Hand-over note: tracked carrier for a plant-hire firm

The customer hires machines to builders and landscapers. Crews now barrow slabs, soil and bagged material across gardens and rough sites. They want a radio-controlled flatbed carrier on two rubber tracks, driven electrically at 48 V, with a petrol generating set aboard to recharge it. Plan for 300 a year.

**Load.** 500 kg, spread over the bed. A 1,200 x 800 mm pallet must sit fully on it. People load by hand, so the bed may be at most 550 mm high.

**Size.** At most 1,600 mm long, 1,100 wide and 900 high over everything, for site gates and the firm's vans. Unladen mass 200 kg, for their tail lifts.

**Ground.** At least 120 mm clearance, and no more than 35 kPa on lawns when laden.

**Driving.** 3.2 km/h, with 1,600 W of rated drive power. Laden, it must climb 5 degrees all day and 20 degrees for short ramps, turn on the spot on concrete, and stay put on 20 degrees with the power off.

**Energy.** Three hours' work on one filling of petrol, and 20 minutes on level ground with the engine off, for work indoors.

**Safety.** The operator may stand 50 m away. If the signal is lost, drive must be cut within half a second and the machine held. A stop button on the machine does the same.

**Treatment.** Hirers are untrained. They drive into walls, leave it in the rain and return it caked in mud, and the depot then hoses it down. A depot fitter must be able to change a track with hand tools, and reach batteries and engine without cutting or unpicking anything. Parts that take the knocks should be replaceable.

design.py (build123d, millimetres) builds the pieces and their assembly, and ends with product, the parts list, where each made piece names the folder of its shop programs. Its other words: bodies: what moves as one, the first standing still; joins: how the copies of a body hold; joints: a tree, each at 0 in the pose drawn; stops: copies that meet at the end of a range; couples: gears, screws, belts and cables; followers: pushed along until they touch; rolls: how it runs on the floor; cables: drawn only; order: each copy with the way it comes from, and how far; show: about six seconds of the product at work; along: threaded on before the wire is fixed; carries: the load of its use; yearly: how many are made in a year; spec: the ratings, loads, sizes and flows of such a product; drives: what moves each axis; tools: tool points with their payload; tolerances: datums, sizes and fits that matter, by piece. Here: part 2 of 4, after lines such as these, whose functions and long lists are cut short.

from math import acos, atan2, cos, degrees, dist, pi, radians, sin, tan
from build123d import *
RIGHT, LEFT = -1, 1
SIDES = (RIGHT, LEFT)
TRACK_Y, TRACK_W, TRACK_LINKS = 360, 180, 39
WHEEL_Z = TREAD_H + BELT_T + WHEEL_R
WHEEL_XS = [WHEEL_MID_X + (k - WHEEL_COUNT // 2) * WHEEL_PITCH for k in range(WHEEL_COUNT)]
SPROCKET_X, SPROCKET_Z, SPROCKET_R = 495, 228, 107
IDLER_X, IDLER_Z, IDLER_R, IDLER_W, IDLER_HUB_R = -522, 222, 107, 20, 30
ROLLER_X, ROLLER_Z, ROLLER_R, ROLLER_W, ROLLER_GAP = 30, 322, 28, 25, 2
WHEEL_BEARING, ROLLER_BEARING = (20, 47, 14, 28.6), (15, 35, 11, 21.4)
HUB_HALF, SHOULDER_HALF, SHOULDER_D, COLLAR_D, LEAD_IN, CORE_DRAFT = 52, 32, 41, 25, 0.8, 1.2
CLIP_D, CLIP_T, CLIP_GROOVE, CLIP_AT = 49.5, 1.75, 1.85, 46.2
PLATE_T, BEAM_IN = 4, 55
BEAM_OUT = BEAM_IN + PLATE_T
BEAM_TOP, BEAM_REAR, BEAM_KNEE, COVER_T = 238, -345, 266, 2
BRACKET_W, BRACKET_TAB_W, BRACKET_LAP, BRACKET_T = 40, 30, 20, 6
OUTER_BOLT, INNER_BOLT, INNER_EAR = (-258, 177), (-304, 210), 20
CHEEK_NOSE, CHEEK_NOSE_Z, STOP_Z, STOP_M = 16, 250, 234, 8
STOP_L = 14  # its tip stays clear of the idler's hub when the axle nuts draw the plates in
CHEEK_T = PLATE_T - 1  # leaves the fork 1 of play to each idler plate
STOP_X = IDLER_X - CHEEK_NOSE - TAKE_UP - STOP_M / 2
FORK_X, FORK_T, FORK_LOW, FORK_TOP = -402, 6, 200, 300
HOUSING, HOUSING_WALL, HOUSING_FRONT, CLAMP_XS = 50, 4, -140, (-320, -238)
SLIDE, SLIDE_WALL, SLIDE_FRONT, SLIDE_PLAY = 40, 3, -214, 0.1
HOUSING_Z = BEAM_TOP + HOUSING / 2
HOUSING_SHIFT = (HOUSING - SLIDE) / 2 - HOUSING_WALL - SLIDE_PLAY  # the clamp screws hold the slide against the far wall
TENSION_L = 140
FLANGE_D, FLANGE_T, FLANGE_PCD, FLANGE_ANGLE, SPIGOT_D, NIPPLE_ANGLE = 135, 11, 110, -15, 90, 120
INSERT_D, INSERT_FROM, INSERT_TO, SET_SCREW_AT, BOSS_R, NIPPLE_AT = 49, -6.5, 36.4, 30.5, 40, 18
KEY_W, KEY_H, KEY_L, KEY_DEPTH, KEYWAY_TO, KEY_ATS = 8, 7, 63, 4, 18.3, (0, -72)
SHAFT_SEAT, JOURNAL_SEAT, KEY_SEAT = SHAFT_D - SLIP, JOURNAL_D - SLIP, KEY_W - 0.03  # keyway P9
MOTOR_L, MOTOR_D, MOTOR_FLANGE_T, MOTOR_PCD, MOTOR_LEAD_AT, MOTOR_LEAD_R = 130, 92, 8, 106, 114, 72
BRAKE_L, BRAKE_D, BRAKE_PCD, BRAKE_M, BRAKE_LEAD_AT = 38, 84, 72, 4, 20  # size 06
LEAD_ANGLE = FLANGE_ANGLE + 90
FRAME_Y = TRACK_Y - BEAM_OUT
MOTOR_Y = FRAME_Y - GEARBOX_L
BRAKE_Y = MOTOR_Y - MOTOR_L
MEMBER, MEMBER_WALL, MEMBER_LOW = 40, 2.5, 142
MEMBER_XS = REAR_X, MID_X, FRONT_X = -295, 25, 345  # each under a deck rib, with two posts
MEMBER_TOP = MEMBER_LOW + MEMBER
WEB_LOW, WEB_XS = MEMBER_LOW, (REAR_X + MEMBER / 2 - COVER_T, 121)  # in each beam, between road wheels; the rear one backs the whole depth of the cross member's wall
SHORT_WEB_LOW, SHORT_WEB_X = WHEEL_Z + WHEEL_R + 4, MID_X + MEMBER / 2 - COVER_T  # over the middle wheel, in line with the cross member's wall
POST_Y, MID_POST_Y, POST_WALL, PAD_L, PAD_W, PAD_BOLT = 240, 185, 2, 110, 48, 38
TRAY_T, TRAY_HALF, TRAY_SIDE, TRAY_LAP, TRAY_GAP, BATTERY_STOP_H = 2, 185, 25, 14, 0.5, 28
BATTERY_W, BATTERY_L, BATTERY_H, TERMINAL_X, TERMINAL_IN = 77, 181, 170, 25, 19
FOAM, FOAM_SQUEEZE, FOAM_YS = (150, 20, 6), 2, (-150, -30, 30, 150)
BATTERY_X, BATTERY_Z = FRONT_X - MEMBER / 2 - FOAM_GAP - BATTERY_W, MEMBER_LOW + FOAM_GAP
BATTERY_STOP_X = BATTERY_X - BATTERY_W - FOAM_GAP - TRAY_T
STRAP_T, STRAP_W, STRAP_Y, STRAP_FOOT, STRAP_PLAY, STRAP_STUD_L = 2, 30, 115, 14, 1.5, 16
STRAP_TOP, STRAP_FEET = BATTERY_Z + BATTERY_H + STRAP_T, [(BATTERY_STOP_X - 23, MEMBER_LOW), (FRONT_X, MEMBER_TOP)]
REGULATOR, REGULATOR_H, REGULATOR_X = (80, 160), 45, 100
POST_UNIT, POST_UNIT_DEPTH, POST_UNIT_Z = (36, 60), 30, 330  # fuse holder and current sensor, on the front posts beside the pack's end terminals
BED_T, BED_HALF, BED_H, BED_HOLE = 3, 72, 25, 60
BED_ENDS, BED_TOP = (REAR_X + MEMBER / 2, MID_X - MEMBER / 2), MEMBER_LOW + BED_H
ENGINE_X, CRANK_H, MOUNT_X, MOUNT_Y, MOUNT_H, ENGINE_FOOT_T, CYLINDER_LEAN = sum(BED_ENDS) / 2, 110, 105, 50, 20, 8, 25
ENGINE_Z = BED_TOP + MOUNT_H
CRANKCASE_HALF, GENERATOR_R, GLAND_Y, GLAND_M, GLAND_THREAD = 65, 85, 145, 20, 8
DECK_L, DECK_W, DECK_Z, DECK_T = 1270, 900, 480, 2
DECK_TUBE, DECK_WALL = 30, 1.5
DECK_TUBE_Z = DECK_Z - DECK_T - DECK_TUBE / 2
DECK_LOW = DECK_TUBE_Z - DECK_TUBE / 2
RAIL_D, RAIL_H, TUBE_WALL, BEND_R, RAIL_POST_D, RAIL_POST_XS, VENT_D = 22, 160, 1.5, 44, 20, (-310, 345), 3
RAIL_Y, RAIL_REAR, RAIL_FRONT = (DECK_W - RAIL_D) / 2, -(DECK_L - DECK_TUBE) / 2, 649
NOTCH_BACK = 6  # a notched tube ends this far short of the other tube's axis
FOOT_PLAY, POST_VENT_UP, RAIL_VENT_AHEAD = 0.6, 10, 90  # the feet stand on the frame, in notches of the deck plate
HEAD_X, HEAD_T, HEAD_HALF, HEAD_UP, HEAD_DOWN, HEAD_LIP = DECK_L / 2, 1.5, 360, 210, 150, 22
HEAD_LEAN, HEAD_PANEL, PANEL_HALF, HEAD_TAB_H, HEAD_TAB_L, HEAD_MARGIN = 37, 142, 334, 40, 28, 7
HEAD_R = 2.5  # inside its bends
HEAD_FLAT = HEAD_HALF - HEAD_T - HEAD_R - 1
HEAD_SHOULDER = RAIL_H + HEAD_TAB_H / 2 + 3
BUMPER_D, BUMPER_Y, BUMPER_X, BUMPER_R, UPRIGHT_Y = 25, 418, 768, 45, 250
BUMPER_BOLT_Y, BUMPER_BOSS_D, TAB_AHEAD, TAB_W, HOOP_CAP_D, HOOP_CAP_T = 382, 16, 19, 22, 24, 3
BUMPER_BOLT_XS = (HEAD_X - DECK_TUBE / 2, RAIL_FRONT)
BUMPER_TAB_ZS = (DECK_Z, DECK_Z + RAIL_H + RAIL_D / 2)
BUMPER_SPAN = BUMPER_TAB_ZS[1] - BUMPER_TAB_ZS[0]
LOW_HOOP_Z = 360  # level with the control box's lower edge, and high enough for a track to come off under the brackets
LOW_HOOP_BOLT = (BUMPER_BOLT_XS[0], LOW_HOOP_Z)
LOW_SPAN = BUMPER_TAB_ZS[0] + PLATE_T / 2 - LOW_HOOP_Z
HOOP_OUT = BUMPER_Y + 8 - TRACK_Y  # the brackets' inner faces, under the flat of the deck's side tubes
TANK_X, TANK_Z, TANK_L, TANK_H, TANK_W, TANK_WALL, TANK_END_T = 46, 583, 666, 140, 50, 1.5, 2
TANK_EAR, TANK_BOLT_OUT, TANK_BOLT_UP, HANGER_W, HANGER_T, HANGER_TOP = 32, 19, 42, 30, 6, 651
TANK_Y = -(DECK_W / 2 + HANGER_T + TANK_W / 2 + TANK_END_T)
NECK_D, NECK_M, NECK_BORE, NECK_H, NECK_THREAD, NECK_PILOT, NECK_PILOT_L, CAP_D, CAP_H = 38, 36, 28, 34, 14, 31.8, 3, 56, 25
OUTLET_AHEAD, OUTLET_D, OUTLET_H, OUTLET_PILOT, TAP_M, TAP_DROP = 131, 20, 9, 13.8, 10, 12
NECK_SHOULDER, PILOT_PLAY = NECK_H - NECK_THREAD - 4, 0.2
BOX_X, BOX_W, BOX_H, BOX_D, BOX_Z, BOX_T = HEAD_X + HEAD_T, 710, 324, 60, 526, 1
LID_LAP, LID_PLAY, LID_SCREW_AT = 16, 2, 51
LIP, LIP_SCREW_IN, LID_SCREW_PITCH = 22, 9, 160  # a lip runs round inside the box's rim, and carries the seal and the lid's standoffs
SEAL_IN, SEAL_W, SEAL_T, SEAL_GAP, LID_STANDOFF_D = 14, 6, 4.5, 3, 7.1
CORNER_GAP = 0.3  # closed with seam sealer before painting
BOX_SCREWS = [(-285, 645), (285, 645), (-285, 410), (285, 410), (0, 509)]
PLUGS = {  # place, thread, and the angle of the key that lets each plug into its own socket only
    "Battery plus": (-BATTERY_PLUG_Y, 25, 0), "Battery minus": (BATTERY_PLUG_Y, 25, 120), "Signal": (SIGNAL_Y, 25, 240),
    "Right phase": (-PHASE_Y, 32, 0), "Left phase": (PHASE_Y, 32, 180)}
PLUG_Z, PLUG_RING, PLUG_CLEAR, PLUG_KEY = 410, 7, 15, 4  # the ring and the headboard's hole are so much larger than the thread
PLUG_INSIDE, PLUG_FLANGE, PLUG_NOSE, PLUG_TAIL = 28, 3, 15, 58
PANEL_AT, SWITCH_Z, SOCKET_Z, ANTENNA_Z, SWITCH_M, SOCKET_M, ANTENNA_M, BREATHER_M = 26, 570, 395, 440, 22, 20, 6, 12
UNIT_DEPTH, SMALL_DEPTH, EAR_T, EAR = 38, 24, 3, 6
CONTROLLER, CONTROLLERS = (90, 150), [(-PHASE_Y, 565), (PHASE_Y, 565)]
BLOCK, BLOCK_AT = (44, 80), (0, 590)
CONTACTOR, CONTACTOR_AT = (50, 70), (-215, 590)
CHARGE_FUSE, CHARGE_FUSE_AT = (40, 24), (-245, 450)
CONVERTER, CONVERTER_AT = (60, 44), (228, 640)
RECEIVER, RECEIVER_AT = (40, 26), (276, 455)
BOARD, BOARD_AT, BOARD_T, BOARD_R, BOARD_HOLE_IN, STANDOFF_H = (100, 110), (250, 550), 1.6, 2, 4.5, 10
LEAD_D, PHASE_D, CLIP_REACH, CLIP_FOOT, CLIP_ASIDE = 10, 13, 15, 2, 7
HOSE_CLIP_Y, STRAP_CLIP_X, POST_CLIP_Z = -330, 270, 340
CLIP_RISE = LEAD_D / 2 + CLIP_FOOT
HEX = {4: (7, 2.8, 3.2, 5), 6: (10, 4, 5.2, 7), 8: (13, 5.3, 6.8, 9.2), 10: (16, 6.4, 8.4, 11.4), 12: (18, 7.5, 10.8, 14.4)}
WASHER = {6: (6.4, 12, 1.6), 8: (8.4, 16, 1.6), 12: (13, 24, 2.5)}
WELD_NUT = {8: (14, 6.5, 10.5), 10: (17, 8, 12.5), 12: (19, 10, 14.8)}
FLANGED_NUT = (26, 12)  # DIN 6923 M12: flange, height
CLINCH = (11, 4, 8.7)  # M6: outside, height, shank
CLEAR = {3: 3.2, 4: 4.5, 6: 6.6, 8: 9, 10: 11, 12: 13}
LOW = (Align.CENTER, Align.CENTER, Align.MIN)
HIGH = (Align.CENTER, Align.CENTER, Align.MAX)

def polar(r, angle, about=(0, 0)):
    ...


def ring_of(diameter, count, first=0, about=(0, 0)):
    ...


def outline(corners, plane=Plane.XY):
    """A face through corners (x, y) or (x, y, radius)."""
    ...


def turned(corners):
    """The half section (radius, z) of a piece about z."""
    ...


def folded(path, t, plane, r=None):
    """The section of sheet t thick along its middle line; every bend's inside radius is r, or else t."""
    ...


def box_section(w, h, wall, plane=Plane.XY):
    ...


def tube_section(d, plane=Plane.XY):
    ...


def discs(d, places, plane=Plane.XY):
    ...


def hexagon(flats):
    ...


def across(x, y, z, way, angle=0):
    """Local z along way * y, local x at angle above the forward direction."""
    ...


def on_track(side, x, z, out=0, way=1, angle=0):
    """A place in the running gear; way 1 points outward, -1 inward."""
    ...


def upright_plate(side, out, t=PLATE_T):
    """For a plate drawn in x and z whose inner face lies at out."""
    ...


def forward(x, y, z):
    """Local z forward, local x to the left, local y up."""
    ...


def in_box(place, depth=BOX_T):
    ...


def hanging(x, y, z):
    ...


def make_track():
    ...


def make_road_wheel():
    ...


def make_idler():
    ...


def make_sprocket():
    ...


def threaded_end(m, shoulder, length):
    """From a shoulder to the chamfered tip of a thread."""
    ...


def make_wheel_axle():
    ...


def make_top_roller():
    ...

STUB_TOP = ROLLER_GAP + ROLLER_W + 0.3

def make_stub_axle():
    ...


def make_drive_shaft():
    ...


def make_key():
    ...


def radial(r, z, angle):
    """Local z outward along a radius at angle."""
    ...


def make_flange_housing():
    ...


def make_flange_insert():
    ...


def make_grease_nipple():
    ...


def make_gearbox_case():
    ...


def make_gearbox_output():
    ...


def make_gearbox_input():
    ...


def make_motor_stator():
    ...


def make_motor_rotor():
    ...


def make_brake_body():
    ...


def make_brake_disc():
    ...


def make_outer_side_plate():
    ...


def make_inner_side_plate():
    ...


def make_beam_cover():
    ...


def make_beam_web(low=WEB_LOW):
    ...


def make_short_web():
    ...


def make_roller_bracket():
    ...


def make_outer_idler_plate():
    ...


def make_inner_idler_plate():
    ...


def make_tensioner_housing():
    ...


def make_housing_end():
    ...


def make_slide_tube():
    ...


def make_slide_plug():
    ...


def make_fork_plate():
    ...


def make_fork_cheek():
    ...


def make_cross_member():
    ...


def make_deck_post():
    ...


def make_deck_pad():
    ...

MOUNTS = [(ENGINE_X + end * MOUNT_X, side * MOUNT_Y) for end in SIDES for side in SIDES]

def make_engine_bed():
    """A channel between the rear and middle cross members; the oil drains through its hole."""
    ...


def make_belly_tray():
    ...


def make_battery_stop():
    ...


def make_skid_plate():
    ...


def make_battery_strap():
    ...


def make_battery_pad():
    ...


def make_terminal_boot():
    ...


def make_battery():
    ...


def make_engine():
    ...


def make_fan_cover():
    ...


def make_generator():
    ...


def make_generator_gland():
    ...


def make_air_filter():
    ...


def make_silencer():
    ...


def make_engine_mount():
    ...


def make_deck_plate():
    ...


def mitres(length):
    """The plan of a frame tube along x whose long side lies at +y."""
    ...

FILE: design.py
def make_deck_side_tube():
    with BuildPart() as tube:
        extrude(box_section(DECK_TUBE, DECK_TUBE, DECK_WALL, Plane.YZ), DECK_L / 2 + 1, both=True)
        extrude(mitres(DECK_L), DECK_TUBE, both=True, mode=Mode.INTERSECT)
    return tube.part


def make_deck_end_tube():
    with BuildPart() as tube:
        extrude(box_section(DECK_TUBE, DECK_TUBE, DECK_WALL, Plane.YZ), DECK_W / 2 + 1, both=True)
        extrude(mitres(DECK_W), DECK_TUBE, both=True, mode=Mode.INTERSECT)
        extrude(discs(BUMPER_BOSS_D, [(side * BUMPER_BOLT_Y, 0) for side in SIDES]), DECK_TUBE, mode=Mode.SUBTRACT)
    return tube.part


def make_deck_rib():
    with BuildPart() as rib:
        extrude(box_section(DECK_TUBE, DECK_TUBE, DECK_WALL, Plane.XZ), DECK_W / 2 - DECK_TUBE, both=True)
        extrude(discs(VENT_D, [(0, 0)], Plane.YZ), DECK_TUBE, mode=Mode.SUBTRACT)  # in the side, where bending leaves no stress
    return rib.part


def bent_tube(d, corners, radius):
    with BuildPart() as tube:
        with BuildLine() as path:
            FilletPolyline(*corners, radius=radius)
        sweep(tube_section(d, Plane(corners[0], z_dir=Vector(corners[1]) - Vector(corners[0]))), path.line)
    return tube.part


def rail_corners(side):
    """From the rail's foot, up, forward, and in to the headboard."""
    run = RAIL_FRONT - RAIL_REAR
    return [(0, 0, -DECK_T), (0, 0, RAIL_H), (run, 0, RAIL_H), (run, side * (HEAD_HALF - RAIL_Y), RAIL_H)]


def rail_bolt(side):
    return RAIL_FRONT - RAIL_REAR, side * (BUMPER_BOLT_Y - RAIL_Y)


def rail(side):
    with BuildPart() as tube:
        add(bent_tube(RAIL_D, rail_corners(side), BEND_R))
        extrude(discs(BUMPER_BOSS_D, [rail_bolt(side)]), 2 * RAIL_H, mode=Mode.SUBTRACT)
        extrude(discs(VENT_D, [(RAIL_VENT_AHEAD, 0)]), RAIL_H, mode=Mode.SUBTRACT)
    return tube.part


def make_right_rail():
    return rail(RIGHT)


def make_left_rail():
    return rail(LEFT)


def make_rail_post():
    with BuildPart() as post:
        extrude(tube_section(RAIL_POST_D, Plane.YZ.offset(-DECK_T)), DECK_T + RAIL_H - NOTCH_BACK)
        extrude(discs(RAIL_D, [(RAIL_H, 0)]), RAIL_D, both=True, mode=Mode.SUBTRACT)
        extrude(discs(VENT_D, [(POST_VENT_UP, 0)]), RAIL_D, mode=Mode.SUBTRACT)
    return post.part


def headboard_path():
    """The sheet's middle line in x and z, from the lower lip to the top of the leaning panel."""
    knee = (HEAD_T / 2, HEAD_UP)
    return [(HEAD_LIP, -HEAD_DOWN), (HEAD_T / 2, -HEAD_DOWN), knee, polar(HEAD_PANEL, 90 - HEAD_LEAN, knee)]


def panel_plane():
    """On the leaning panel's middle: local y up the slope, local z toward the load."""
    return Plane((HEAD_T / 2, 0, HEAD_UP), x_dir=(0, -1, 0), z_dir=(-cos(radians(HEAD_LEAN)), 0, sin(radians(HEAD_LEAN))))


def make_headboard():
    mid, past, top = HEAD_HALF - HEAD_T / 2, HEAD_HALF + 10, HEAD_UP + HEAD_PANEL
    shoulder = [(past, HEAD_SHOULDER - past + HEAD_FLAT), (past, top), (PANEL_HALF, top), (PANEL_HALF, HEAD_SHOULDER + HEAD_FLAT - PANEL_HALF)]
    corner = [(PANEL_HALF, HEAD_PANEL, BEND_R + HEAD_MARGIN), (PANEL_HALF, HEAD_PANEL / 2), (past, HEAD_PANEL / 2), (past, top), (PANEL_HALF / 2, top), (PANEL_HALF / 2, HEAD_PANEL)]
    with BuildPart() as board:
        extrude(folded(headboard_path(), HEAD_T, Plane.XZ, HEAD_R), HEAD_FLAT, both=True)
        for side in SIDES:
            extrude(outline([(side * y, *rest) for y, *rest in shoulder], Plane.YZ), 2 * HEAD_PANEL, mode=Mode.SUBTRACT)
            extrude(outline([(side * y, *rest) for y, *rest in corner], panel_plane()), HEAD_T, both=True, mode=Mode.SUBTRACT)
            extrude(folded([(HEAD_T / 2, side * (HEAD_FLAT - 2)), (HEAD_T / 2, side * mid), (HEAD_TAB_L, side * mid)], HEAD_T, Plane.XY.offset(RAIL_H), HEAD_R), HEAD_TAB_H / 2, both=True)
        extrude(discs(CLEAR[6] + 0.4, [(y, z - DECK_Z) for y, z in BOX_SCREWS], Plane.YZ), HEAD_T, mode=Mode.SUBTRACT)
        for y, m, _ in PLUGS.values():
            extrude(discs(m + PLUG_CLEAR, [(y, PLUG_Z - DECK_Z)], Plane.YZ), HEAD_T, mode=Mode.SUBTRACT)
    return board.part


def rim_corners():
    half, top = PANEL_HALF - HEAD_MARGIN, HEAD_PANEL - HEAD_MARGIN
    return [(-half, 4, 0), (-half, top, 0), (half, top, 0), (half, 4, 0)]


def make_headboard_rim():
    return bent_tube(RAIL_D, rim_corners(), BEND_R)


def hoop_corners(level):
    reach = BUMPER_X - BUMPER_BOLT_XS[level] - TAB_AHEAD
    return [(-reach, -BUMPER_Y, 0), (0, -BUMPER_Y, 0), (0, BUMPER_Y, 0), (-reach, BUMPER_Y, 0)]


def make_lower_hoop():
    return bent_tube(BUMPER_D, hoop_corners(0), BUMPER_R)


def make_upper_hoop():
    return bent_tube(BUMPER_D, hoop_corners(1), BUMPER_R)


def make_bumper_upright(span=BUMPER_SPAN):
    with BuildPart() as upright:
        extrude(tube_section(RAIL_D, Plane.YZ), span / 2 - NOTCH_BACK - 1, both=True)
        extrude(discs(BUMPER_D, [(end * span / 2, 0) for end in SIDES]), RAIL_D, both=True, mode=Mode.SUBTRACT)
        extrude(discs(VENT_D, [(0, 0)]), RAIL_D, mode=Mode.SUBTRACT)
    return upright.part


def make_low_upright():
    return make_bumper_upright(LOW_SPAN)


def make_bumper_tab():
    out, tip = BUMPER_Y - BUMPER_BOLT_Y + TAB_W / 2, TAB_AHEAD - HOOP_CAP_T
    with BuildPart() as tab:
        extrude(outline([(-12, -12, 10), (tip, -12, 10), (tip, out), (4, out, 8), (-12, 12, 20)]), PLATE_T / 2, both=True)
        Cylinder(CLEAR[8] / 2 + 0.5, PLATE_T, mode=Mode.SUBTRACT)
    return tab.part


def make_hoop_bracket():
    """It carries the lowest hoop from the deck's frame."""
    x, z = LOW_HOOP_BOLT
    with BuildPart() as bracket:
        extrude(outline([(x - 75, DECK_LOW), (x + 13, DECK_LOW), (x + 13, z - 12, 10), (x - 13, z - 12, 10), (x - 75, DECK_LOW - 12)]), PLATE_T)
        extrude(discs(CLEAR[8] + 1, [LOW_HOOP_BOLT]), PLATE_T, mode=Mode.SUBTRACT)
    return bracket.part


def make_hoop_tab():
    (x, z), tip = LOW_HOOP_BOLT, LOW_HOOP_BOLT[0] + TAB_AHEAD - HOOP_CAP_T
    with BuildPart() as tab:
        extrude(outline([(x - 12, z - 12, 10), (tip, z - 12), (tip, z + 12), (x - 12, z + 12, 10)]), PLATE_T)
        extrude(discs(WELD_NUT[8][2], [LOW_HOOP_BOLT]), PLATE_T, mode=Mode.SUBTRACT)
    return tab.part


def make_hoop_cap():
    with BuildPart() as cap:
        Cylinder(HOOP_CAP_D / 2, HOOP_CAP_T, align=LOW)
    return cap.part


def make_bumper_boss():
    with BuildPart() as boss:
        Cylinder((BUMPER_BOSS_D - PILOT_PLAY) / 2, RAIL_D, align=HIGH)
        chamfer(boss.edges().filter_by(GeomType.CIRCLE).sort_by(Axis.Z)[0], 0.5)
        Cylinder(4, RAIL_D, align=HIGH, mode=Mode.SUBTRACT)
    return boss.part


# ---------------------------------------------------------------- fuel tank

def make_tank_shell():
    with BuildPart() as shell:
        extrude(box_section(TANK_W, TANK_H, TANK_WALL, Plane.YZ), TANK_L / 2, both=True)
        extrude(discs(NECK_PILOT + PILOT_PLAY, [(0, 0)]), TANK_H, mode=Mode.SUBTRACT)
        extrude(discs(OUTLET_PILOT + PILOT_PLAY, [(OUTLET_AHEAD, 0)]), -TANK_H, mode=Mode.SUBTRACT)
    return shell.part


def tank_end_path():
    back = TANK_W / 2 + TANK_END_T / 2
    return [(TANK_END_T / 2, -TANK_W / 2), (TANK_END_T / 2, back), (TANK_EAR, back)]


def make_tank_end():
    with BuildPart() as end:
        extrude(folded(tank_end_path(), TANK_END_T, Plane.XY), TANK_H / 2, both=True)
        extrude(discs(CLEAR[6] + 1, [(TANK_BOLT_OUT, up * TANK_BOLT_UP) for up in SIDES], Plane.XZ), -TANK_W, mode=Mode.SUBTRACT)
    return end.part


def make_tank_hanger():
    with BuildPart() as hanger:
        extrude(outline([(-HANGER_W / 2, DECK_LOW - TANK_Z), (HANGER_W / 2, DECK_LOW - TANK_Z), (HANGER_W / 2, HANGER_TOP - TANK_Z), (-HANGER_W / 2, HANGER_TOP - TANK_Z)]), HANGER_T)
        extrude(discs(6, [(0, up * TANK_BOLT_UP) for up in SIDES]), HANGER_T, mode=Mode.SUBTRACT)
    return hanger.part


def neck_profile():
    return [(NECK_D / 2, NECK_SHOULDER), *threaded_end(NECK_M, NECK_SHOULDER, NECK_H - NECK_SHOULDER)]


def make_filler_neck():
    with BuildPart() as neck:
        revolve(turned([(NECK_BORE / 2, -NECK_PILOT_L), (NECK_PILOT / 2 - 0.5, -NECK_PILOT_L), (NECK_PILOT / 2, 0.5 - NECK_PILOT_L), (NECK_PILOT / 2, 0), (NECK_D / 2, 0), *neck_profile(), (NECK_BORE / 2, NECK_H)]))
    return neck.part


def make_outlet_boss():
    with BuildPart() as boss:
        revolve(turned([(TAP_M / 2, -TANK_WALL), (OUTLET_PILOT / 2, -TANK_WALL), (OUTLET_PILOT / 2, 0), (OUTLET_D / 2, 0), (OUTLET_D / 2, OUTLET_H - 0.5), (OUTLET_D / 2 - 0.5, OUTLET_H), (TAP_M / 2, OUTLET_H)]))
    return boss.part


def make_filler_cap():
    r = CAP_D / 2
    with BuildPart() as cap:
        revolve(turned([(0, 0), (NECK_M / 2, 0), (NECK_M / 2, -NECK_THREAD), (NECK_M / 2 + 3, -NECK_THREAD), (NECK_M / 2 + 3, -2), (r - 4, -2), (r - 4, 7 - CAP_H), (r, 7 - CAP_H), (r, 7, 3), (0, 7)]))
        extrude(discs(5, ring_of(CAP_D + 2, 18)), CAP_H, both=True, mode=Mode.SUBTRACT)
        Cylinder(0.75, CAP_H, mode=Mode.SUBTRACT)  # vent
    return cap.part


def make_fuel_tap():
    with BuildPart() as tap:
        Cylinder(TAP_M / 2, TAP_M, align=LOW)
        extrude(hexagon(14), -5)
        extrude(discs(20, [(0, -TAP_DROP)], Plane.XZ), 9, both=True)
        extrude(discs(7, [(0, -TAP_DROP)], Plane.YZ), -24)
        extrude(outline([(-5, -TAP_DROP + 5, 3), (-5, -TAP_DROP - 5, 3), (22, -TAP_DROP - 6, 1), (22, -TAP_DROP - 2, 1)], Plane.XZ.offset(9)), 4)
        with Locations((0, 0, -TAP_DROP - 2)):
            Cylinder(2, TAP_DROP + 2 + TAP_M, align=LOW, mode=Mode.SUBTRACT)
        extrude(discs(4, [(0, -TAP_DROP)], Plane.YZ), -24, mode=Mode.SUBTRACT)
    return tap.part


# ---------------------------------------------------------------- control box

def pan(w, h, depth, lip=0):
    """A folded pan standing on z = 0, whose four walls nearly meet at the corners; the long walls may end in a lip, folded inward."""
    t = BOX_T
    with BuildPart() as sheet:
        for span, run, plane, inward in ((w, h, Plane.XZ, 0), (h, w, Plane.YZ, lip)):
            mid = span / 2 - t / 2
            wall = [(mid, 2 * t), (mid, depth - t / 2), (span / 2 - inward, depth - t / 2)] if inward else [(mid, 2 * t), (mid, depth)]
            extrude(folded([(-mid, 4 * t), (-mid, t / 2), (mid, t / 2), (mid, 4 * t)], t, plane), run / 2 - 2 * t, both=True)
            for side in SIDES:
                extrude(folded([(side * u, z) for u, z in wall], t, plane), run / 2 - t - CORNER_GAP, both=True)
    return sheet.part


def ears(size, count=2):
    """The stud holes of a unit: at both ends of its longer side."""
    w, h = size
    spread = [0] if count == 2 else [-w / 2 + 13, w / 2 - 13]
    return [(end * (w / 2 + EAR), 0) for end in SIDES] if w > h else [(x, end * (h / 2 + EAR)) for end in SIDES for x in spread]


def board_holes():
    return [(a * (BOARD[0] / 2 - BOARD_HOLE_IN), b * (BOARD[1] / 2 - BOARD_HOLE_IN)) for a in SIDES for b in SIDES]


UNITS = [(CONTROLLER, CONTROLLERS[0], 4), (CONTROLLER, CONTROLLERS[1], 4), (BLOCK, BLOCK_AT, 2), (CONTACTOR, CONTACTOR_AT, 2), (CHARGE_FUSE, CHARGE_FUSE_AT, 2),
         (CONVERTER, CONVERTER_AT, 2), (RECEIVER, RECEIVER_AT, 2)]
STUDS = [(y + dy, z + dz) for size, (y, z), count in UNITS for dy, dz in ears(size, count)]
STANDOFFS = [(BOARD_AT[0] + dy, BOARD_AT[1] + dz) for dy, dz in board_holes()]
BOX_HOLES = [(4, STUDS), (4.2, STANDOFFS), (CLINCH[2], BOX_SCREWS), *[(m + 0.3, [(y, PLUG_Z)]) for y, m, _ in PLUGS.values()]]
WALL_HOLES = [(RIGHT, SWITCH_M + 0.3, SWITCH_Z, PANEL_AT), (LEFT, SWITCH_M + 0.3, SWITCH_Z, PANEL_AT), (LEFT, SOCKET_M + 0.3, SOCKET_Z, PANEL_AT),
              (LEFT, ANTENNA_M + 0.4, ANTENNA_Z, PANEL_AT), *[(side, LID_STANDOFF_D, BOX_Z, LID_SCREW_AT) for side in SIDES]]
LONG_LIP_SCREWS = [(k * LID_SCREW_PITCH, up * (BOX_H / 2 - LIP_SCREW_IN)) for up in SIDES for k in range(-2, 3)]  # from the box's middle
SIDE_LIP_SCREWS = [(side * (BOX_W / 2 - LIP_SCREW_IN), up * LID_SCREW_PITCH / 2) for side in SIDES for up in SIDES]
LIP_SCREWS = LONG_LIP_SCREWS + SIDE_LIP_SCREWS
LID_SIZE = (BOX_W + 2 * (LID_PLAY + BOX_T), BOX_H + 2 * (LID_PLAY + BOX_T), LID_LAP + SEAL_GAP + BOX_T)
LID_FRONT, LID_HOLE = BOX_D + SEAL_GAP + BOX_T, CLEAR[4] + 1


def make_control_box():
    with BuildPart() as box:
        add(pan(BOX_W, BOX_H, BOX_D, LIP))
        for d, places in BOX_HOLES:
            extrude(discs(d, [(y, z - BOX_Z) for y, z in places]), BOX_T, mode=Mode.SUBTRACT)
        for side, d, z, depth in WALL_HOLES:
            extrude(discs(d, [(z - BOX_Z, depth)], Plane.YZ), side * BOX_W, mode=Mode.SUBTRACT)
        extrude(discs(BREATHER_M + 0.3, [(0, PANEL_AT)], Plane.XZ), BOX_H, mode=Mode.SUBTRACT)
        extrude(discs(LID_STANDOFF_D, LONG_LIP_SCREWS, Plane.XY.offset(BOX_D)), -BOX_T, mode=Mode.SUBTRACT)
    return box.part


def make_side_lip():
    """It closes the seal's land between the box's folded lips."""
    with BuildPart() as lip:
        with Locations((BOX_W / 2 - LIP, 0)):
            Box(LIP - BOX_T, BOX_H - 2 * (LIP + CORNER_GAP), BOX_T, align=(Align.MIN, Align.CENTER, Align.MIN))
        extrude(discs(LID_STANDOFF_D, SIDE_LIP_SCREWS), BOX_T, mode=Mode.SUBTRACT)
    return lip.part


def make_box_lid():
    with BuildPart() as lid:
        add(pan(*LID_SIZE))
        extrude(discs(LID_HOLE, LIP_SCREWS), BOX_T, mode=Mode.SUBTRACT)
        extrude(discs(LID_HOLE, [(0, LID_FRONT - LID_SCREW_AT)], Plane.YZ), BOX_W, both=True, mode=Mode.SUBTRACT)
    return lid.part


def cased_unit(size, depth, count=2, fins=0, fin_h=6):
    """A bought electrical unit on a foot with stud holes."""
    w, h = size
    with BuildPart() as unit:
        Box(w + 4 * EAR * (w > h), h + 4 * EAR * (h > w), EAR_T, align=LOW)
        Box(w, h, depth, align=LOW)
        extrude(discs(CLEAR[4] + 0.5, ears(size, count)), EAR_T, mode=Mode.SUBTRACT)
        if fins:
            with Locations((0, 0, depth)):
                with GridLocations(w / (fins + 1), 0, fins, 1):
                    Box(4, h - 40, fin_h, align=HIGH, mode=Mode.SUBTRACT)
    return unit.part


def make_motor_controller():
    return cased_unit(CONTROLLER, UNIT_DEPTH, 4, fins=9)


def make_terminal_block():
    return cased_unit(BLOCK, UNIT_DEPTH)


def make_contactor():
    return cased_unit(CONTACTOR, UNIT_DEPTH)


def make_fuse_holder():
    return cased_unit(POST_UNIT, POST_UNIT_DEPTH)


def make_current_sensor():
    return cased_unit(POST_UNIT, POST_UNIT_DEPTH)


def make_charge_fuse():
    return cased_unit(CHARGE_FUSE, SMALL_DEPTH)


def make_charge_regulator():
    return cased_unit(REGULATOR, REGULATOR_H, 4, fins=9, fin_h=22)


def make_converter():
    return cased_unit(CONVERTER, SMALL_DEPTH)


def make_radio_receiver():
    return cased_unit(RECEIVER, 16)


def make_interface_board():
    with BuildPart() as board:
        with BuildSketch():
            RectangleRounded(*BOARD, BOARD_R)
            add(discs(CLEAR[3], board_holes()), mode=Mode.SUBTRACT)
        extrude(amount=BOARD_T)
    return board.part


def make_isolator_knob():
    with BuildPart() as knob:
        revolve(turned([(0, -12), (SWITCH_M / 2, -12), (SWITCH_M / 2, 0), (17, 0), (17, 6), (13, 6), (13, 10), (20, 10), (19, 30, 4), (0, 30)]))
        extrude(discs(12, ring_of(46, 6), Plane.XY.offset(10)), 20, mode=Mode.SUBTRACT)
    return knob.part


def make_stop_button():
    with BuildPart() as button:
        revolve(turned([(0, -12), (SWITCH_M / 2, -12), (SWITCH_M / 2, 0), (15, 0), (15, 12), (9, 12), (9, 19), (20, 19), (20, 30, 7), (0, 32)]))
    return button.part


def switch_body(w, h):
    with BuildPart() as body:
        Box(w, h, 42, align=LOW)
        fillet(body.edges().filter_by(Axis.Z), 3)
        Cylinder(SWITCH_M / 2, 13, align=LOW, mode=Mode.SUBTRACT)
    return body.part


def make_isolator_body():
    return switch_body(42, 44)


def make_stop_contact():
    return switch_body(30, 40)


def make_charging_socket():
    with BuildPart() as socket:
        revolve(turned([(0, -20), (SOCKET_M / 2, -20), (SOCKET_M / 2, 0), (13, 0), (13, 12, 2), (0, 12)]))
    return socket.part


def make_panel_nut(m):
    with BuildPart() as nut:
        extrude(hexagon(m + 5), 4)
        Cylinder(m / 2, 4, align=LOW, mode=Mode.SUBTRACT)
    return nut.part


def make_bulkhead_mount():
    with BuildPart() as mount:
        extrude(hexagon(8), -8)
        Cylinder(ANTENNA_M / 2, 11, align=LOW)
    return mount.part


def make_antenna():
    with BuildPart() as antenna:
        revolve(turned([(0, 6), (ANTENNA_M / 2, 6), (ANTENNA_M / 2, 0), (5.5, 0), (5.5, 14), (4, 48, 3), (0, 48)]))
    return antenna.part


def make_breather():
    with BuildPart() as breather:
        extrude(hexagon(17), 7)
        Cylinder(BREATHER_M / 2, 8, align=HIGH)
        Cylinder(3, 8, align=HIGH, mode=Mode.SUBTRACT)
    return breather.part


def make_lead_socket(kind):
    _, m, angle = PLUGS[kind]
    r, ring = m / 2, (m + PLUG_RING) / 2
    with BuildPart() as socket:
        revolve(turned([(0, -PLUG_NOSE), (r, -PLUG_NOSE), (r, -PLUG_FLANGE), (ring, -PLUG_FLANGE), (ring, 0), (r, 0), (r, PLUG_INSIDE), (0, PLUG_INSIDE)]))
        extrude(discs(PLUG_KEY + 0.6, [polar(m / 4, angle)], Plane.XY.offset(-PLUG_NOSE)), PLUG_NOSE, mode=Mode.SUBTRACT)
    return socket.part


def make_lead_plug(kind):
    _, m, angle = PLUGS[kind]
    r, ring, mouth, back = m / 2, (m + PLUG_RING) / 2, -PLUG_FLANGE - 1, -PLUG_NOSE - 8
    with BuildPart() as plug:
        revolve(turned([(0, -PLUG_TAIL), (r - 5, -PLUG_TAIL), (r, 14 - PLUG_TAIL), (r, back), (ring, back, 1), (ring, mouth), (r, mouth), (r, -PLUG_NOSE), (0, -PLUG_NOSE)]))
        extrude(discs(PLUG_KEY, [polar(m / 4, angle)], Plane.XY.offset(-PLUG_NOSE)), PLUG_NOSE + mouth)
    return plug.part


def make_lid_seal():
    """It sticks on the box's lip, inside the screws, and the lid squeezes it by a third."""
    with BuildPart() as seal:
        with BuildSketch():
            Rectangle(BOX_W - 2 * SEAL_IN, BOX_H - 2 * SEAL_IN)
            Rectangle(BOX_W - 2 * (SEAL_IN + SEAL_W), BOX_H - 2 * (SEAL_IN + SEAL_W), mode=Mode.SUBTRACT)
        extrude(amount=SEAL_T)
    return seal.part


def make_cable_clip():
    with BuildPart() as clip:
        extrude(outline([(-8, 0), (CLIP_REACH, 0), (CLIP_REACH, CLIP_FOOT), (-8, CLIP_FOOT)], Plane.YZ), 7.5, both=True)
        extrude(discs(2 * CLIP_RISE, [(CLIP_REACH, CLIP_RISE)], Plane.YZ), 7.5, both=True)
        extrude(discs(LEAD_D, [(CLIP_REACH, CLIP_RISE)], Plane.YZ), 7.5, both=True, mode=Mode.SUBTRACT)
        Cylinder(CLEAR[6] / 2, CLIP_FOOT, align=LOW, mode=Mode.SUBTRACT)
    return clip.part


# ---------------------------------------------------------------- standard parts

def make_hex_bolt(m, length):
    flats, head = HEX[m][:2]
    with BuildPart() as bolt:
        extrude(hexagon(flats), head)
        Cylinder(m / 2, length, align=HIGH)
    return bolt.part


def make_cap_screw(m, length, head_d):
    with BuildPart() as screw:
        Cylinder(head_d / 2, m, align=LOW)
        Cylinder(m / 2, length, align=HIGH)
        extrude(Plane.XY.offset(m) * hexagon(0.8 * m), -m / 2, mode=Mode.SUBTRACT)
    return screw.part


def make_round_screw(m, length, head_d, head_h):
    with BuildPart() as screw:
        revolve(turned([(0, -length), (m / 2, -length), (m / 2, 0), (head_d / 2, 0), (head_d / 2, head_h, 0.8 * head_h), (0, head_h)]))
    return screw.part


def make_set_screw():
    with BuildPart() as screw:
        Cylinder(4, 8, align=HIGH)
        extrude(hexagon(4), -3, mode=Mode.SUBTRACT)
    return screw.part


def make_nut(m, height):
    with BuildPart() as nut:
        extrude(hexagon(HEX[m][0]), height)
        Cylinder(m / 2, height, align=LOW, mode=Mode.SUBTRACT)
    return nut.part


def make_lock_nut(m):
    flats, _, height, overall = HEX[m]
    with BuildPart() as nut:
        extrude(hexagon(flats), height)
        Cylinder(0.44 * flats, overall, align=LOW)
        Cylinder(m / 2, overall, align=LOW, mode=Mode.SUBTRACT)
    return nut.part


def make_flanged_nut():
    flange, height = FLANGED_NUT
    with BuildPart() as nut:
        extrude(hexagon(HEX[12][0]), height)
        Cylinder(flange / 2, 2, align=LOW)
        Cylinder(6, height, align=LOW, mode=Mode.SUBTRACT)
    return nut.part


def make_weld_nut(m):
    flats, height, pilot = WELD_NUT[m]
    with BuildPart() as nut:
        extrude(hexagon(flats), height)
        Cylinder(pilot / 2 - 0.1, 1, align=HIGH)
        Cylinder(m / 2, 2 * height, mode=Mode.SUBTRACT)
    return nut.part


def make_clinch_nut():
    m, (d, height, shank) = 6, CLINCH
    with BuildPart() as nut:
        revolve(turned([(m / 2, -0.9), (shank / 2, -0.9), (shank / 2, 0), (d / 2, 0), (d / 2, height), (m / 2, height)]))
    return nut.part


def make_ring(bore, outside, width):
    """A washer, a bearing ring, a standoff or, without a bore, a stud."""
    with BuildPart() as ring:
        Cylinder(outside / 2, width, align=LOW)
        if bore:
            Cylinder(bore / 2, width, align=LOW, mode=Mode.SUBTRACT)
    return ring.part


def make_circlip():
    with BuildPart() as clip:
        with BuildSketch():
            Circle(CLIP_D / 2)
            Circle(CLIP_D / 2 - 4.4, mode=Mode.SUBTRACT)
            Rectangle(CLIP_D, 10, align=(Align.MIN, Align.CENTER), mode=Mode.SUBTRACT)
        extrude(amount=CLIP_T)
    return clip.part


# ---------------------------------------------------------------- places of the copies

ROAD_AXLES = [(side, x, WHEEL_Z) for side in SIDES for x in WHEEL_XS]
IDLER_AXLES = [(side, IDLER_X, IDLER_Z) for side in SIDES]
AXLES = ROAD_AXLES + IDLER_AXLES
ENDS = (1, -1)  # outer, inner
SPROCKET = (SPROCKET_X, SPROCKET_Z)
FLANGE_BOLTS = ring_of(FLANGE_PCD, 4, FLANGE_ANGLE, SPROCKET)
POSTS = [(x, side * y) for x, y in zip(MEMBER_XS, (POST_Y, MID_POST_Y, POST_Y)) for side in SIDES]
DECK_BOLTS = [(x + end * PAD_BOLT, y) for x, y in POSTS for end in SIDES]
BUMPER_BOLTS = [(x, side * BUMPER_BOLT_Y, z) for x, z in zip(BUMPER_BOLT_XS, BUMPER_TAB_ZS) for side in SIDES]
HANGER_XS = [TANK_X + end * (TANK_L / 2 + TANK_BOLT_OUT) for end in SIDES]
TANK_BOLTS = [(x, TANK_Z + up * TANK_BOLT_UP) for x in HANGER_XS for up in SIDES]
BATTERIES = [(BATTERY_X + row * BATTERY_W / 2, side) for row in SIDES for side in SIDES]
TRAY_PADS = [*[Pos(BATTERY_X, y, MEMBER_LOW) for y in FOAM_YS], *[across(BATTERY_X, side * TRAY_HALF, MEMBER_LOW + TRAY_SIDE - 1 - FOAM[1] / 2, -side) for side in SIDES]]
END_PADS = [forward(x, side * BATTERY_L / 2, MEMBER_LOW + FOAM[1] / 2 + 6) for x in (BATTERY_STOP_X + TRAY_T, FRONT_X - MEMBER / 2 - FOAM[2]) for side in SIDES]
STRAP_STUDS = [Pos(x, side * STRAP_Y, z) for x, z in STRAP_FEET for side in SIDES]
# Each block's minus and plus, with the way that its lead leaves; all lie at the pack's sides, clear of the deck's opening
TERMINALS = [((x - side * pole * TERMINAL_X, side * (BATTERY_L - TERMINAL_IN)), angle)
             for (x, side), angles in zip(BATTERIES, ((90, 0), (0, 270), (180, -45), (45, 180))) for pole, angle in zip((-1, 1), angles)]
ON_TRAY = Pos(REGULATOR_X, 0, MEMBER_LOW)
ON_POSTS = [across(FRONT_X, side * (POST_Y - MEMBER / 2), POST_UNIT_Z, -side) for side in SIDES]
CHASSIS_STUDS = [*[ON_TRAY * Pos(at) for at in ears(REGULATOR, 4)], *[place * Pos(at) for place in ON_POSTS for at in ears(POST_UNIT)]]
GENERATOR_TOP, GLAND_AT = ENGINE_Z + CRANK_H + GENERATOR_R, (ENGINE_X + GENERATOR_R, GLAND_Y, ENGINE_Z + CRANK_H)
PORT = polar(145, 180 - CYLINDER_LEAN, (ENGINE_X, ENGINE_Z + CRANK_H))
TAP_AT = (TANK_X + OUTLET_AHEAD, TANK_Y, TANK_Z - TANK_H / 2 - OUTLET_H)
HOSE_ENDS = [(TAP_AT[0] - 11, TANK_Y, TAP_AT[2] - TAP_DROP), (PORT[0] - 25, -124, PORT[1] - 30)]  # on the barbs of tap and carburettor

HOSE_CLAMPS = [forward(*HOSE_ENDS[0]) * Pos(0, 0, -10), across(*HOSE_ENDS[1], RIGHT) * Pos(0, 0, 2)]
CABLE_CLIPS = [across(FRONT_X, POST_Y - MEMBER / 2, PLUG_Z - CLIP_REACH, RIGHT), hanging(MID_X, HOSE_CLIP_Y, DECK_LOW) * Rot(0, 0, 90),
               forward(MID_X + MEMBER / 2, MID_POST_Y - CLIP_ASIDE, POST_CLIP_Z) * Rot(0, 0, -90),
               *[Location((STRAP_CLIP_X, side * (STRAP_Y - CLIP_ASIDE), STRAP_TOP), (0, 0, 90 - 90 * side)) for side in SIDES]]
TENSION_NUT_X = HOUSING_FRONT + FORK_T
STUB_OUT = BEAM_OUT + BRACKET_T
ROLLER_OUT = STUB_OUT + ROLLER_GAP + ROLLER_W / 2


def axle_seat(x):
    """Where an axle's washers lie: on the side plates, or on the idler plates at the rear."""
    return BEAM_OUT + PLATE_T * (x <= WHEEL_XS[0])


def on_housing(side, x):
    return x, side * (TRACK_Y + HOUSING_SHIFT), HOUSING_Z


def on_slide(side, x):
    return x, side * TRACK_Y, HOUSING_Z - HOUSING_SHIFT


def on_flange(side):
    """Both flange units are turned so that their grease nipples point up and back."""
    return on_track(side, *SPROCKET, BEAM_OUT, angle=FLANGE_ANGLE - 90 * (side == LEFT))


def on_plug(kind, depth=0):
    return in_box((PLUGS[kind][0], PLUG_Z), depth)


def on_drive(side, y, angle=FLANGE_ANGLE, way=1, at=SPROCKET):
    return across(at[0], side * y, at[1], side * way, angle)


if __name__ == "__main__":
    track, road_wheel, idler, sprocket, axle = make_track(), make_road_wheel(), make_idler(), make_sprocket(), make_wheel_axle()
    wheel_inner, wheel_outer = make_ring(WHEEL_BEARING[0], WHEEL_BEARING[3], WHEEL_BEARING[2]), make_ring(WHEEL_BEARING[3] + 0.4, *WHEEL_BEARING[1:3])
    roller_inner, roller_outer = make_ring(ROLLER_BEARING[0], ROLLER_BEARING[3], ROLLER_BEARING[2]), make_ring(ROLLER_BEARING[3] + 0.4, *ROLLER_BEARING[1:3])
    circlip, top_roller, stub_axle, end_washer = make_circlip(), make_top_roller(), make_stub_axle(), make_ring(6.4, 18, 1.6)
    outer_plate, inner_plate, beam_cover, roller_bracket = make_outer_side_plate(), make_inner_side_plate(), make_beam_cover(), make_roller_bracket()
    outer_idler_plate, inner_idler_plate, housing, housing_end = make_outer_idler_plate(), make_inner_idler_plate(), make_tensioner_housing(), make_housing_end()
    slide_tube, slide_plug, fork_plate, fork_cheek = make_slide_tube(), make_slide_plug(), make_fork_plate(), make_fork_cheek()
    shaft, key, flange, insert, nipple = make_drive_shaft(), make_key(), make_flange_housing(), make_flange_insert(), make_grease_nipple()
    gear_case, gear_output, gear_input = make_gearbox_case(), make_gearbox_output(), make_gearbox_input()
    stator, rotor, brake_body, brake_disc = make_motor_stator(), make_motor_rotor(), make_brake_body(), make_brake_disc()
    member, post, pad, strap, battery, mount = make_cross_member(), make_deck_post(), make_deck_pad(), make_battery_strap(), make_battery(), make_engine_mount()
    side_tube, end_tube, rib, rail_post = make_deck_side_tube(), make_deck_end_tube(), make_deck_rib(), make_rail_post()
    upright, tab, tank_end, hanger, controller = make_bumper_upright(), make_bumper_tab(), make_tank_end(), make_tank_hanger(), make_motor_controller()
    beam_web, short_web, battery_pad, boot = make_beam_web(), make_short_web(), make_battery_pad(), make_terminal_boot()
    panel_nut, strap_stud = {m: make_panel_nut(m) for m in (25, 32)}, make_ring(0, 8, STRAP_STUD_L)
    side_lip, lip_standoff, side_standoff = make_side_lip(), make_ring(4, LID_STANDOFF_D, BOX_T + SEAL_GAP), make_ring(4, LID_STANDOFF_D, BOX_T + LID_PLAY)
    cable_clip, clip_stud, hose_clamp = make_cable_clip(), make_ring(0, 6, 12), make_ring(LEAD_D, LEAD_D + 2, 8)
    lock_nut, washer = {m: make_lock_nut(m) for m in HEX}, {m: make_ring(*sizes) for m, sizes in WASHER.items()}
    weld_nut, clinch_nut, flanged_nut = {m: make_weld_nut(m) for m in WELD_NUT}, make_clinch_nut(), make_flanged_nut()
    bolt = {size: make_hex_bolt(*size) for size in [(6, 10), (6, 12), (STOP_M, STOP_L), (8, 20), (10, 20), (12, 35), (12, TENSION_L)]}
    gear_screw, motor_screw, brake_screw, set_screw = make_cap_screw(10, 20, 16), make_cap_screw(6, 20, 10), make_cap_screw(BRAKE_M, 45, 7), make_set_screw()
    box_screw, lid_screw, board_screw = make_round_screw(6, 10, 10.5, 3.3), make_round_screw(4, 8, 7.6, 2.2), make_round_screw(3, 6, 5.6, 2.4)
    stud, standoff, hoop_cap, bumper_boss = make_ring(0, 4, 12), make_ring(3, 4.2, STANDOFF_H), make_hoop_cap(), make_bumper_boss()
    lower_hoop, low_upright, hoop_bracket, hoop_tab = make_lower_hoop(), make_low_upright(), make_hoop_bracket(), make_hoop_tab()

    assembly = Compound(children=[
        *[upright_plate(s, BEAM_IN) * outer_plate for s in SIDES],  # Outer side plate
        *[upright_plate(s, -BEAM_OUT) * inner_plate for s in SIDES],  # Inner side plate
        *[Location((BEAM_REAR, s * TRACK_Y, BEAM_TOP - COVER_T)) * beam_cover for s in SIDES],  # Beam cover
        *[forward(x, s * TRACK_Y, 0) * beam_web for s in SIDES for x in WEB_XS],  # Beam web
        *[forward(SHORT_WEB_X, s * TRACK_Y, 0) * short_web for s in SIDES],  # Short web
        *[Pos(ROLLER_X, 0, ROLLER_Z) * upright_plate(s, BEAM_OUT, BRACKET_T) * roller_bracket for s in SIDES],  # Roller bracket
        *[across(*on_housing(s, BEAM_REAR), s) * housing for s in SIDES],  # Tensioner housing
        *[forward(*on_slide(s, HOUSING_FRONT)) * housing_end for s in SIDES],  # Housing end
        *[forward(*on_slide(s, HOUSING_FRONT)) * Rot(180, 0, 0) * weld_nut[12] for s in SIDES],  # Tension nut
        *[on_track(s, x, HOUSING_Z, HOUSING_SHIFT + HOUSING / 2) * weld_nut[10] for s in SIDES for x in CLAMP_XS],  # Clamp nut
        *[Location((x, 0, MEMBER_LOW + MEMBER / 2)) * member for x in MEMBER_XS],  # Cross member
        Location((0, 0, BED_TOP)) * make_engine_bed(),  # Engine bed-1
        Location((0, 0, MEMBER_LOW - TRAY_T)) * make_belly_tray(),  # Belly tray-1
        forward(BATTERY_STOP_X, 0, MEMBER_LOW) * make_battery_stop(),  # Battery stop-1
        Location() * make_skid_plate(),  # Skid plate-1
        *[Location((x, y, MEMBER_TOP)) * post for x, y in POSTS],  # Deck post
        *[Location((x, y, DECK_LOW - k * PLATE_T)) * pad for k in (2, 1) for x, y in POSTS],  # Deck pad
        *[across(0, s * TRACK_Y, 0, -1) * track for s in SIDES],  # Track
        *[on_track(*at) * road_wheel for at in ROAD_AXLES],  # Road wheel
        *[on_track(*at, angle=22) * idler for at in IDLER_AXLES],  # Idler
        *[on_track(*at) * axle for at in AXLES],  # Wheel axle
        *[on_track(*at, end * SHOULDER_HALF, end) * wheel_inner for at in AXLES for end in ENDS],  # Wheel bearing inner
        *[on_track(*at, end * SHOULDER_HALF, end) * wheel_outer for at in AXLES for end in ENDS],  # Wheel bearing outer
        *[on_track(*at, end * CLIP_AT, end) * circlip for at in AXLES for end in ENDS],  # Circlip
        *[on_track(*at, end * axle_seat(at[1]), end) * washer[12] for at in AXLES for end in ENDS],  # Axle washer
        *[on_track(*at, end * (axle_seat(at[1]) + WASHER[12][2]), end, 90) * lock_nut[12] for at in AXLES for end in ENDS],  # Axle nut
        *[on_track(s, ROLLER_X, ROLLER_Z, ROLLER_OUT) * top_roller for s in SIDES],  # Top roller
        *[on_track(s, ROLLER_X, ROLLER_Z, STUB_OUT) * stub_axle for s in SIDES],  # Stub axle
        *[on_track(s, ROLLER_X, ROLLER_Z, ROLLER_OUT + end * ROLLER_W / 2, -end) * roller_inner for s in SIDES for end in ENDS],  # Roller bearing inner
        *[on_track(s, ROLLER_X, ROLLER_Z, ROLLER_OUT + end * ROLLER_W / 2, -end) * roller_outer for s in SIDES for end in ENDS],  # Roller bearing outer
        *[on_track(s, ROLLER_X, ROLLER_Z, STUB_OUT + STUB_TOP) * end_washer for s in SIDES],  # Roller washer
        *[on_track(s, ROLLER_X, ROLLER_Z, STUB_OUT + STUB_TOP + 1.6) * bolt[6, 12] for s in SIDES],  # Roller bolt
        *[on_track(s, ROLLER_X, ROLLER_Z, BEAM_OUT, -1) * lock_nut[12] for s in SIDES],  # Roller nut
        *[forward(*on_slide(s, FORK_X)) * slide_tube for s in SIDES],  # Slide tube
        *[forward(*on_slide(s, SLIDE_FRONT)) * slide_plug for s in SIDES],  # Slide plug
        *[forward(FORK_X - FORK_T, s * TRACK_Y, (FORK_LOW + FORK_TOP) / 2) * fork_plate for s in SIDES],  # Fork plate
        *[upright_plate(s, out, CHEEK_T) * fork_cheek for s in SIDES for out in (BEAM_IN, -BEAM_IN - CHEEK_T)],  # Fork cheek
        *[upright_plate(s, BEAM_OUT) * outer_idler_plate for s in SIDES],  # Outer idler plate
        *[upright_plate(s, -BEAM_OUT - PLATE_T) * inner_idler_plate for s in SIDES],  # Inner idler plate
        *[on_track(s, *at, end * (BEAM_OUT + PLATE_T), end) * bolt[10, 20] for s in SIDES for end, at in zip(ENDS, (OUTER_BOLT, INNER_BOLT))],  # Idler plate bolt
        *[on_track(s, *at, end * BEAM_IN, -end) * weld_nut[10] for s in SIDES for end, at in zip(ENDS, (OUTER_BOLT, INNER_BOLT))],  # Idler plate nut
        *[on_track(s, STOP_X, STOP_Z, BEAM_OUT + PLATE_T) * weld_nut[STOP_M] for s in SIDES],  # Stop nut
        *[on_track(s, STOP_X, STOP_Z, BEAM_OUT + PLATE_T + WELD_NUT[STOP_M][1]) * bolt[STOP_M, STOP_L] for s in SIDES],  # Stop screw
        *[on_track(s, x, HOUSING_Z, SLIDE / 2 + 20) * bolt[10, 20] for s in SIDES for x in CLAMP_XS],  # Clamp screw
        *[forward(*on_slide(s, SLIDE_FRONT + FORK_T + TENSION_L)) * bolt[12, TENSION_L] for s in SIDES],  # Tension screw
        *[forward(*on_slide(s, TENSION_NUT_X)) * flanged_nut for s in SIDES],  # Tension lock nut
        *[on_track(s, *SPROCKET) * sprocket for s in SIDES],  # Sprocket
        *[on_track(s, *SPROCKET) * shaft for s in SIDES],  # Drive shaft
        *[on_track(s, *SPROCKET, out) * key for s in SIDES for out in KEY_ATS],  # Key
        *[on_flange(s) * flange for s in SIDES],  # Flange housing
        *[on_track(s, *SPROCKET, BEAM_OUT) * insert for s in SIDES],  # Flange bearing insert
        *[on_track(s, *SPROCKET, BEAM_OUT) * radial(JOURNAL_SEAT / 2 + 8, SET_SCREW_AT, a) * set_screw for s in SIDES for a in (0, 120)],  # Set screw
        *[on_flange(s) * radial(BOSS_R, NIPPLE_AT, NIPPLE_ANGLE - FLANGE_ANGLE) * nipple for s in SIDES],  # Grease nipple
        *[on_track(s, *at, BEAM_OUT + FLANGE_T) * washer[12] for s in SIDES for at in FLANGE_BOLTS],  # Flange washer
        *[on_track(s, *at, BEAM_IN, -1, FLANGE_ANGLE + 90 * (k + 1)) * bolt[12, 35] for s in SIDES for k, at in enumerate(FLANGE_BOLTS)],  # Flange bolt
        *[on_track(s, *at, BEAM_OUT + FLANGE_T + WASHER[12][2]) * lock_nut[12] for s in SIDES for at in FLANGE_BOLTS],  # Flange nut
        *[on_drive(s, FRAME_Y) * gear_case for s in SIDES],  # Gearbox case
        *[on_drive(s, FRAME_Y, 0) * gear_output for s in SIDES],  # Gearbox output
        *[on_drive(s, FRAME_Y, 0) * gear_input for s in SIDES],  # Gearbox input
        *[on_track(s, *at, -BEAM_IN) * gear_screw for s in SIDES for at in FLANGE_BOLTS],  # Gearbox screw
        *[on_drive(s, MOTOR_Y, LEAD_ANGLE) * stator for s in SIDES],  # Motor stator
        *[on_drive(s, MOTOR_Y, 0) * rotor for s in SIDES],  # Motor rotor
        *[on_drive(s, MOTOR_Y - MOTOR_FLANGE_T, 0, -1, at) * motor_screw for s in SIDES for at in ring_of(MOTOR_PCD, 4, LEAD_ANGLE + 45, SPROCKET)],  # Motor screw
        *[on_drive(s, BRAKE_Y, LEAD_ANGLE) * brake_body for s in SIDES],  # Brake body
        *[on_drive(s, BRAKE_Y, 0) * brake_disc for s in SIDES],  # Brake disc
        *[on_drive(s, BRAKE_Y - BRAKE_L, 0, -1, at) * brake_screw for s in SIDES for at in ring_of(BRAKE_PCD, 3, LEAD_ANGLE + 60, SPROCKET)],  # Brake screw
        *[place * battery_pad for place in TRAY_PADS + END_PADS],  # Battery pad
        *[Location((x, s * BATTERY_L, BATTERY_Z), (0, 0, 90 - 90 * s)) * battery for x, s in BATTERIES],  # Battery
        *[Location((*at, BATTERY_Z + BATTERY_H), (0, 0, angle)) * boot for at, angle in TERMINALS],  # Terminal boot
        *[Location((0, s * STRAP_Y, 0)) * strap for s in SIDES],  # Battery strap
        *[place * strap_stud for place in STRAP_STUDS],  # Strap stud
        *[place * Pos(0, 0, STRAP_T) * washer[8] for place in STRAP_STUDS],  # Strap washer
        *[place * Pos(0, 0, STRAP_T + WASHER[8][2]) * lock_nut[8] for place in STRAP_STUDS],  # Strap nut
        ON_TRAY * make_charge_regulator(),  # Charge regulator-1
        ON_POSTS[0] * make_fuse_holder(),  # Fuse holder-1
        ON_POSTS[1] * make_current_sensor(),  # Current sensor-1
        *[place * stud for place in CHASSIS_STUDS],  # Chassis stud
        *[place * Pos(0, 0, EAR_T) * lock_nut[4] for place in CHASSIS_STUDS],  # Chassis nut
        Location((ENGINE_X, 0, ENGINE_Z)) * make_engine(),  # Engine-1
        across(ENGINE_X, -CRANKCASE_HALF, ENGINE_Z + CRANK_H, RIGHT) * make_fan_cover(),  # Engine fan cover-1
        across(ENGINE_X, CRANKCASE_HALF, ENGINE_Z + CRANK_H, LEFT) * make_generator(),  # Generator-1
        forward(*GLAND_AT) * make_generator_gland(),  # Generator gland-1
        across(PORT[0], -75, PORT[1], RIGHT) * make_air_filter(),  # Air filter-1
        Location((PORT[0], 75, PORT[1])) * make_silencer(),  # Silencer-1
        *[Location((x, y, BED_TOP)) * mount for x, y in MOUNTS],  # Engine mount
        *[place * lock_nut[8] for x, y in MOUNTS for place in (Pos(x, y, ENGINE_Z + ENGINE_FOOT_T), hanging(x, y, BED_TOP - BED_T))],  # Mount nut
        Location((0, 0, DECK_Z - DECK_T)) * make_deck_plate(),  # Deck plate-1
        *[Location((0, s * (DECK_W - DECK_TUBE) / 2, DECK_TUBE_Z), (0, 0, 90 - 90 * s)) * side_tube for s in SIDES],  # Deck side tube
        *[Location((end * (DECK_L - DECK_TUBE) / 2, 0, DECK_TUBE_Z), (0, 0, -90 * end)) * end_tube for end in SIDES],  # Deck end tube
        *[Location((x, 0, DECK_TUBE_Z)) * rib for x in MEMBER_XS],  # Deck rib
        *[Location((x, y, DECK_LOW), (0, 0, 90)) * weld_nut[8] for x, y in DECK_BOLTS],  # Deck nut
        *[hanging(x, y, DECK_LOW - 2 * PLATE_T) * washer[8] for x, y in DECK_BOLTS],  # Deck washer
        *[hanging(x, y, DECK_LOW - 2 * PLATE_T - WASHER[8][2]) * bolt[8, 20] for x, y in DECK_BOLTS],  # Deck bolt
        Location((RAIL_REAR, -RAIL_Y, DECK_Z)) * make_right_rail(),  # Right rail-1
        Location((RAIL_REAR, RAIL_Y, DECK_Z)) * make_left_rail(),  # Left rail-1
        *[Location((x, s * RAIL_Y, DECK_Z), (0, -90, 0)) * rail_post for s in SIDES for x in RAIL_POST_XS],  # Rail post
        *[across(x, -DECK_W / 2, TANK_Z, RIGHT) * hanger for x in HANGER_XS],  # Tank hanger
        Location((HEAD_X, 0, DECK_Z)) * make_headboard(),  # Headboard-1
        Pos(HEAD_X, 0, DECK_Z) * Location(panel_plane().offset((HEAD_T + RAIL_D) / 2)) * make_headboard_rim(),  # Headboard rim-1
        *[Location((BUMPER_X, 0, z)) * lower_hoop for z in (BUMPER_TAB_ZS[0] + PLATE_T / 2, LOW_HOOP_Z)],  # Lower hoop
        Location((BUMPER_X, 0, BUMPER_TAB_ZS[1] + PLATE_T / 2)) * make_upper_hoop(),  # Upper hoop-1
        *[across(BUMPER_X, s * UPRIGHT_Y, (sum(BUMPER_TAB_ZS) + PLATE_T) / 2, LEFT, 90) * upright for s in SIDES],  # Bumper upright
        *[across(BUMPER_X, s * UPRIGHT_Y, LOW_HOOP_Z + LOW_SPAN / 2, LEFT, 90) * low_upright for s in SIDES],  # Low upright
        *[Location((x, y, z + PLATE_T / 2), (180 * (y < 0), 0, 0)) * tab for x, y, z in BUMPER_BOLTS],  # Bumper tab
        *[forward(x + TAB_AHEAD - HOOP_CAP_T, BUMPER_Y * y / BUMPER_BOLT_Y, z + PLATE_T / 2) * hoop_cap for x, y, z in BUMPER_BOLTS],  # Hoop cap
        *[forward(LOW_HOOP_BOLT[0] + TAB_AHEAD - HOOP_CAP_T, s * BUMPER_Y, LOW_HOOP_Z) * hoop_cap for s in SIDES],  # Hoop cap
        *[upright_plate(s, HOOP_OUT) * hoop_bracket for s in SIDES],  # Hoop bracket
        *[upright_plate(s, HOOP_OUT - PLATE_T) * hoop_tab for s in SIDES],  # Hoop tab
        *[on_track(s, *LOW_HOOP_BOLT, HOOP_OUT - PLATE_T, -1) * weld_nut[8] for s in SIDES],  # Hoop nut
        *[Location(at) * bumper_boss for at in BUMPER_BOLTS],  # Bumper boss
        *[Location((x, y, z + PLATE_T)) * washer[8] for x, y, z in BUMPER_BOLTS],  # Bumper washer
        *[on_track(s, *LOW_HOOP_BOLT, HOOP_OUT + PLATE_T) * washer[8] for s in SIDES],  # Bumper washer
        *[Location((x, y, z + PLATE_T + WASHER[8][2])) * bolt[8, 20] for x, y, z in BUMPER_BOLTS],  # Bumper bolt
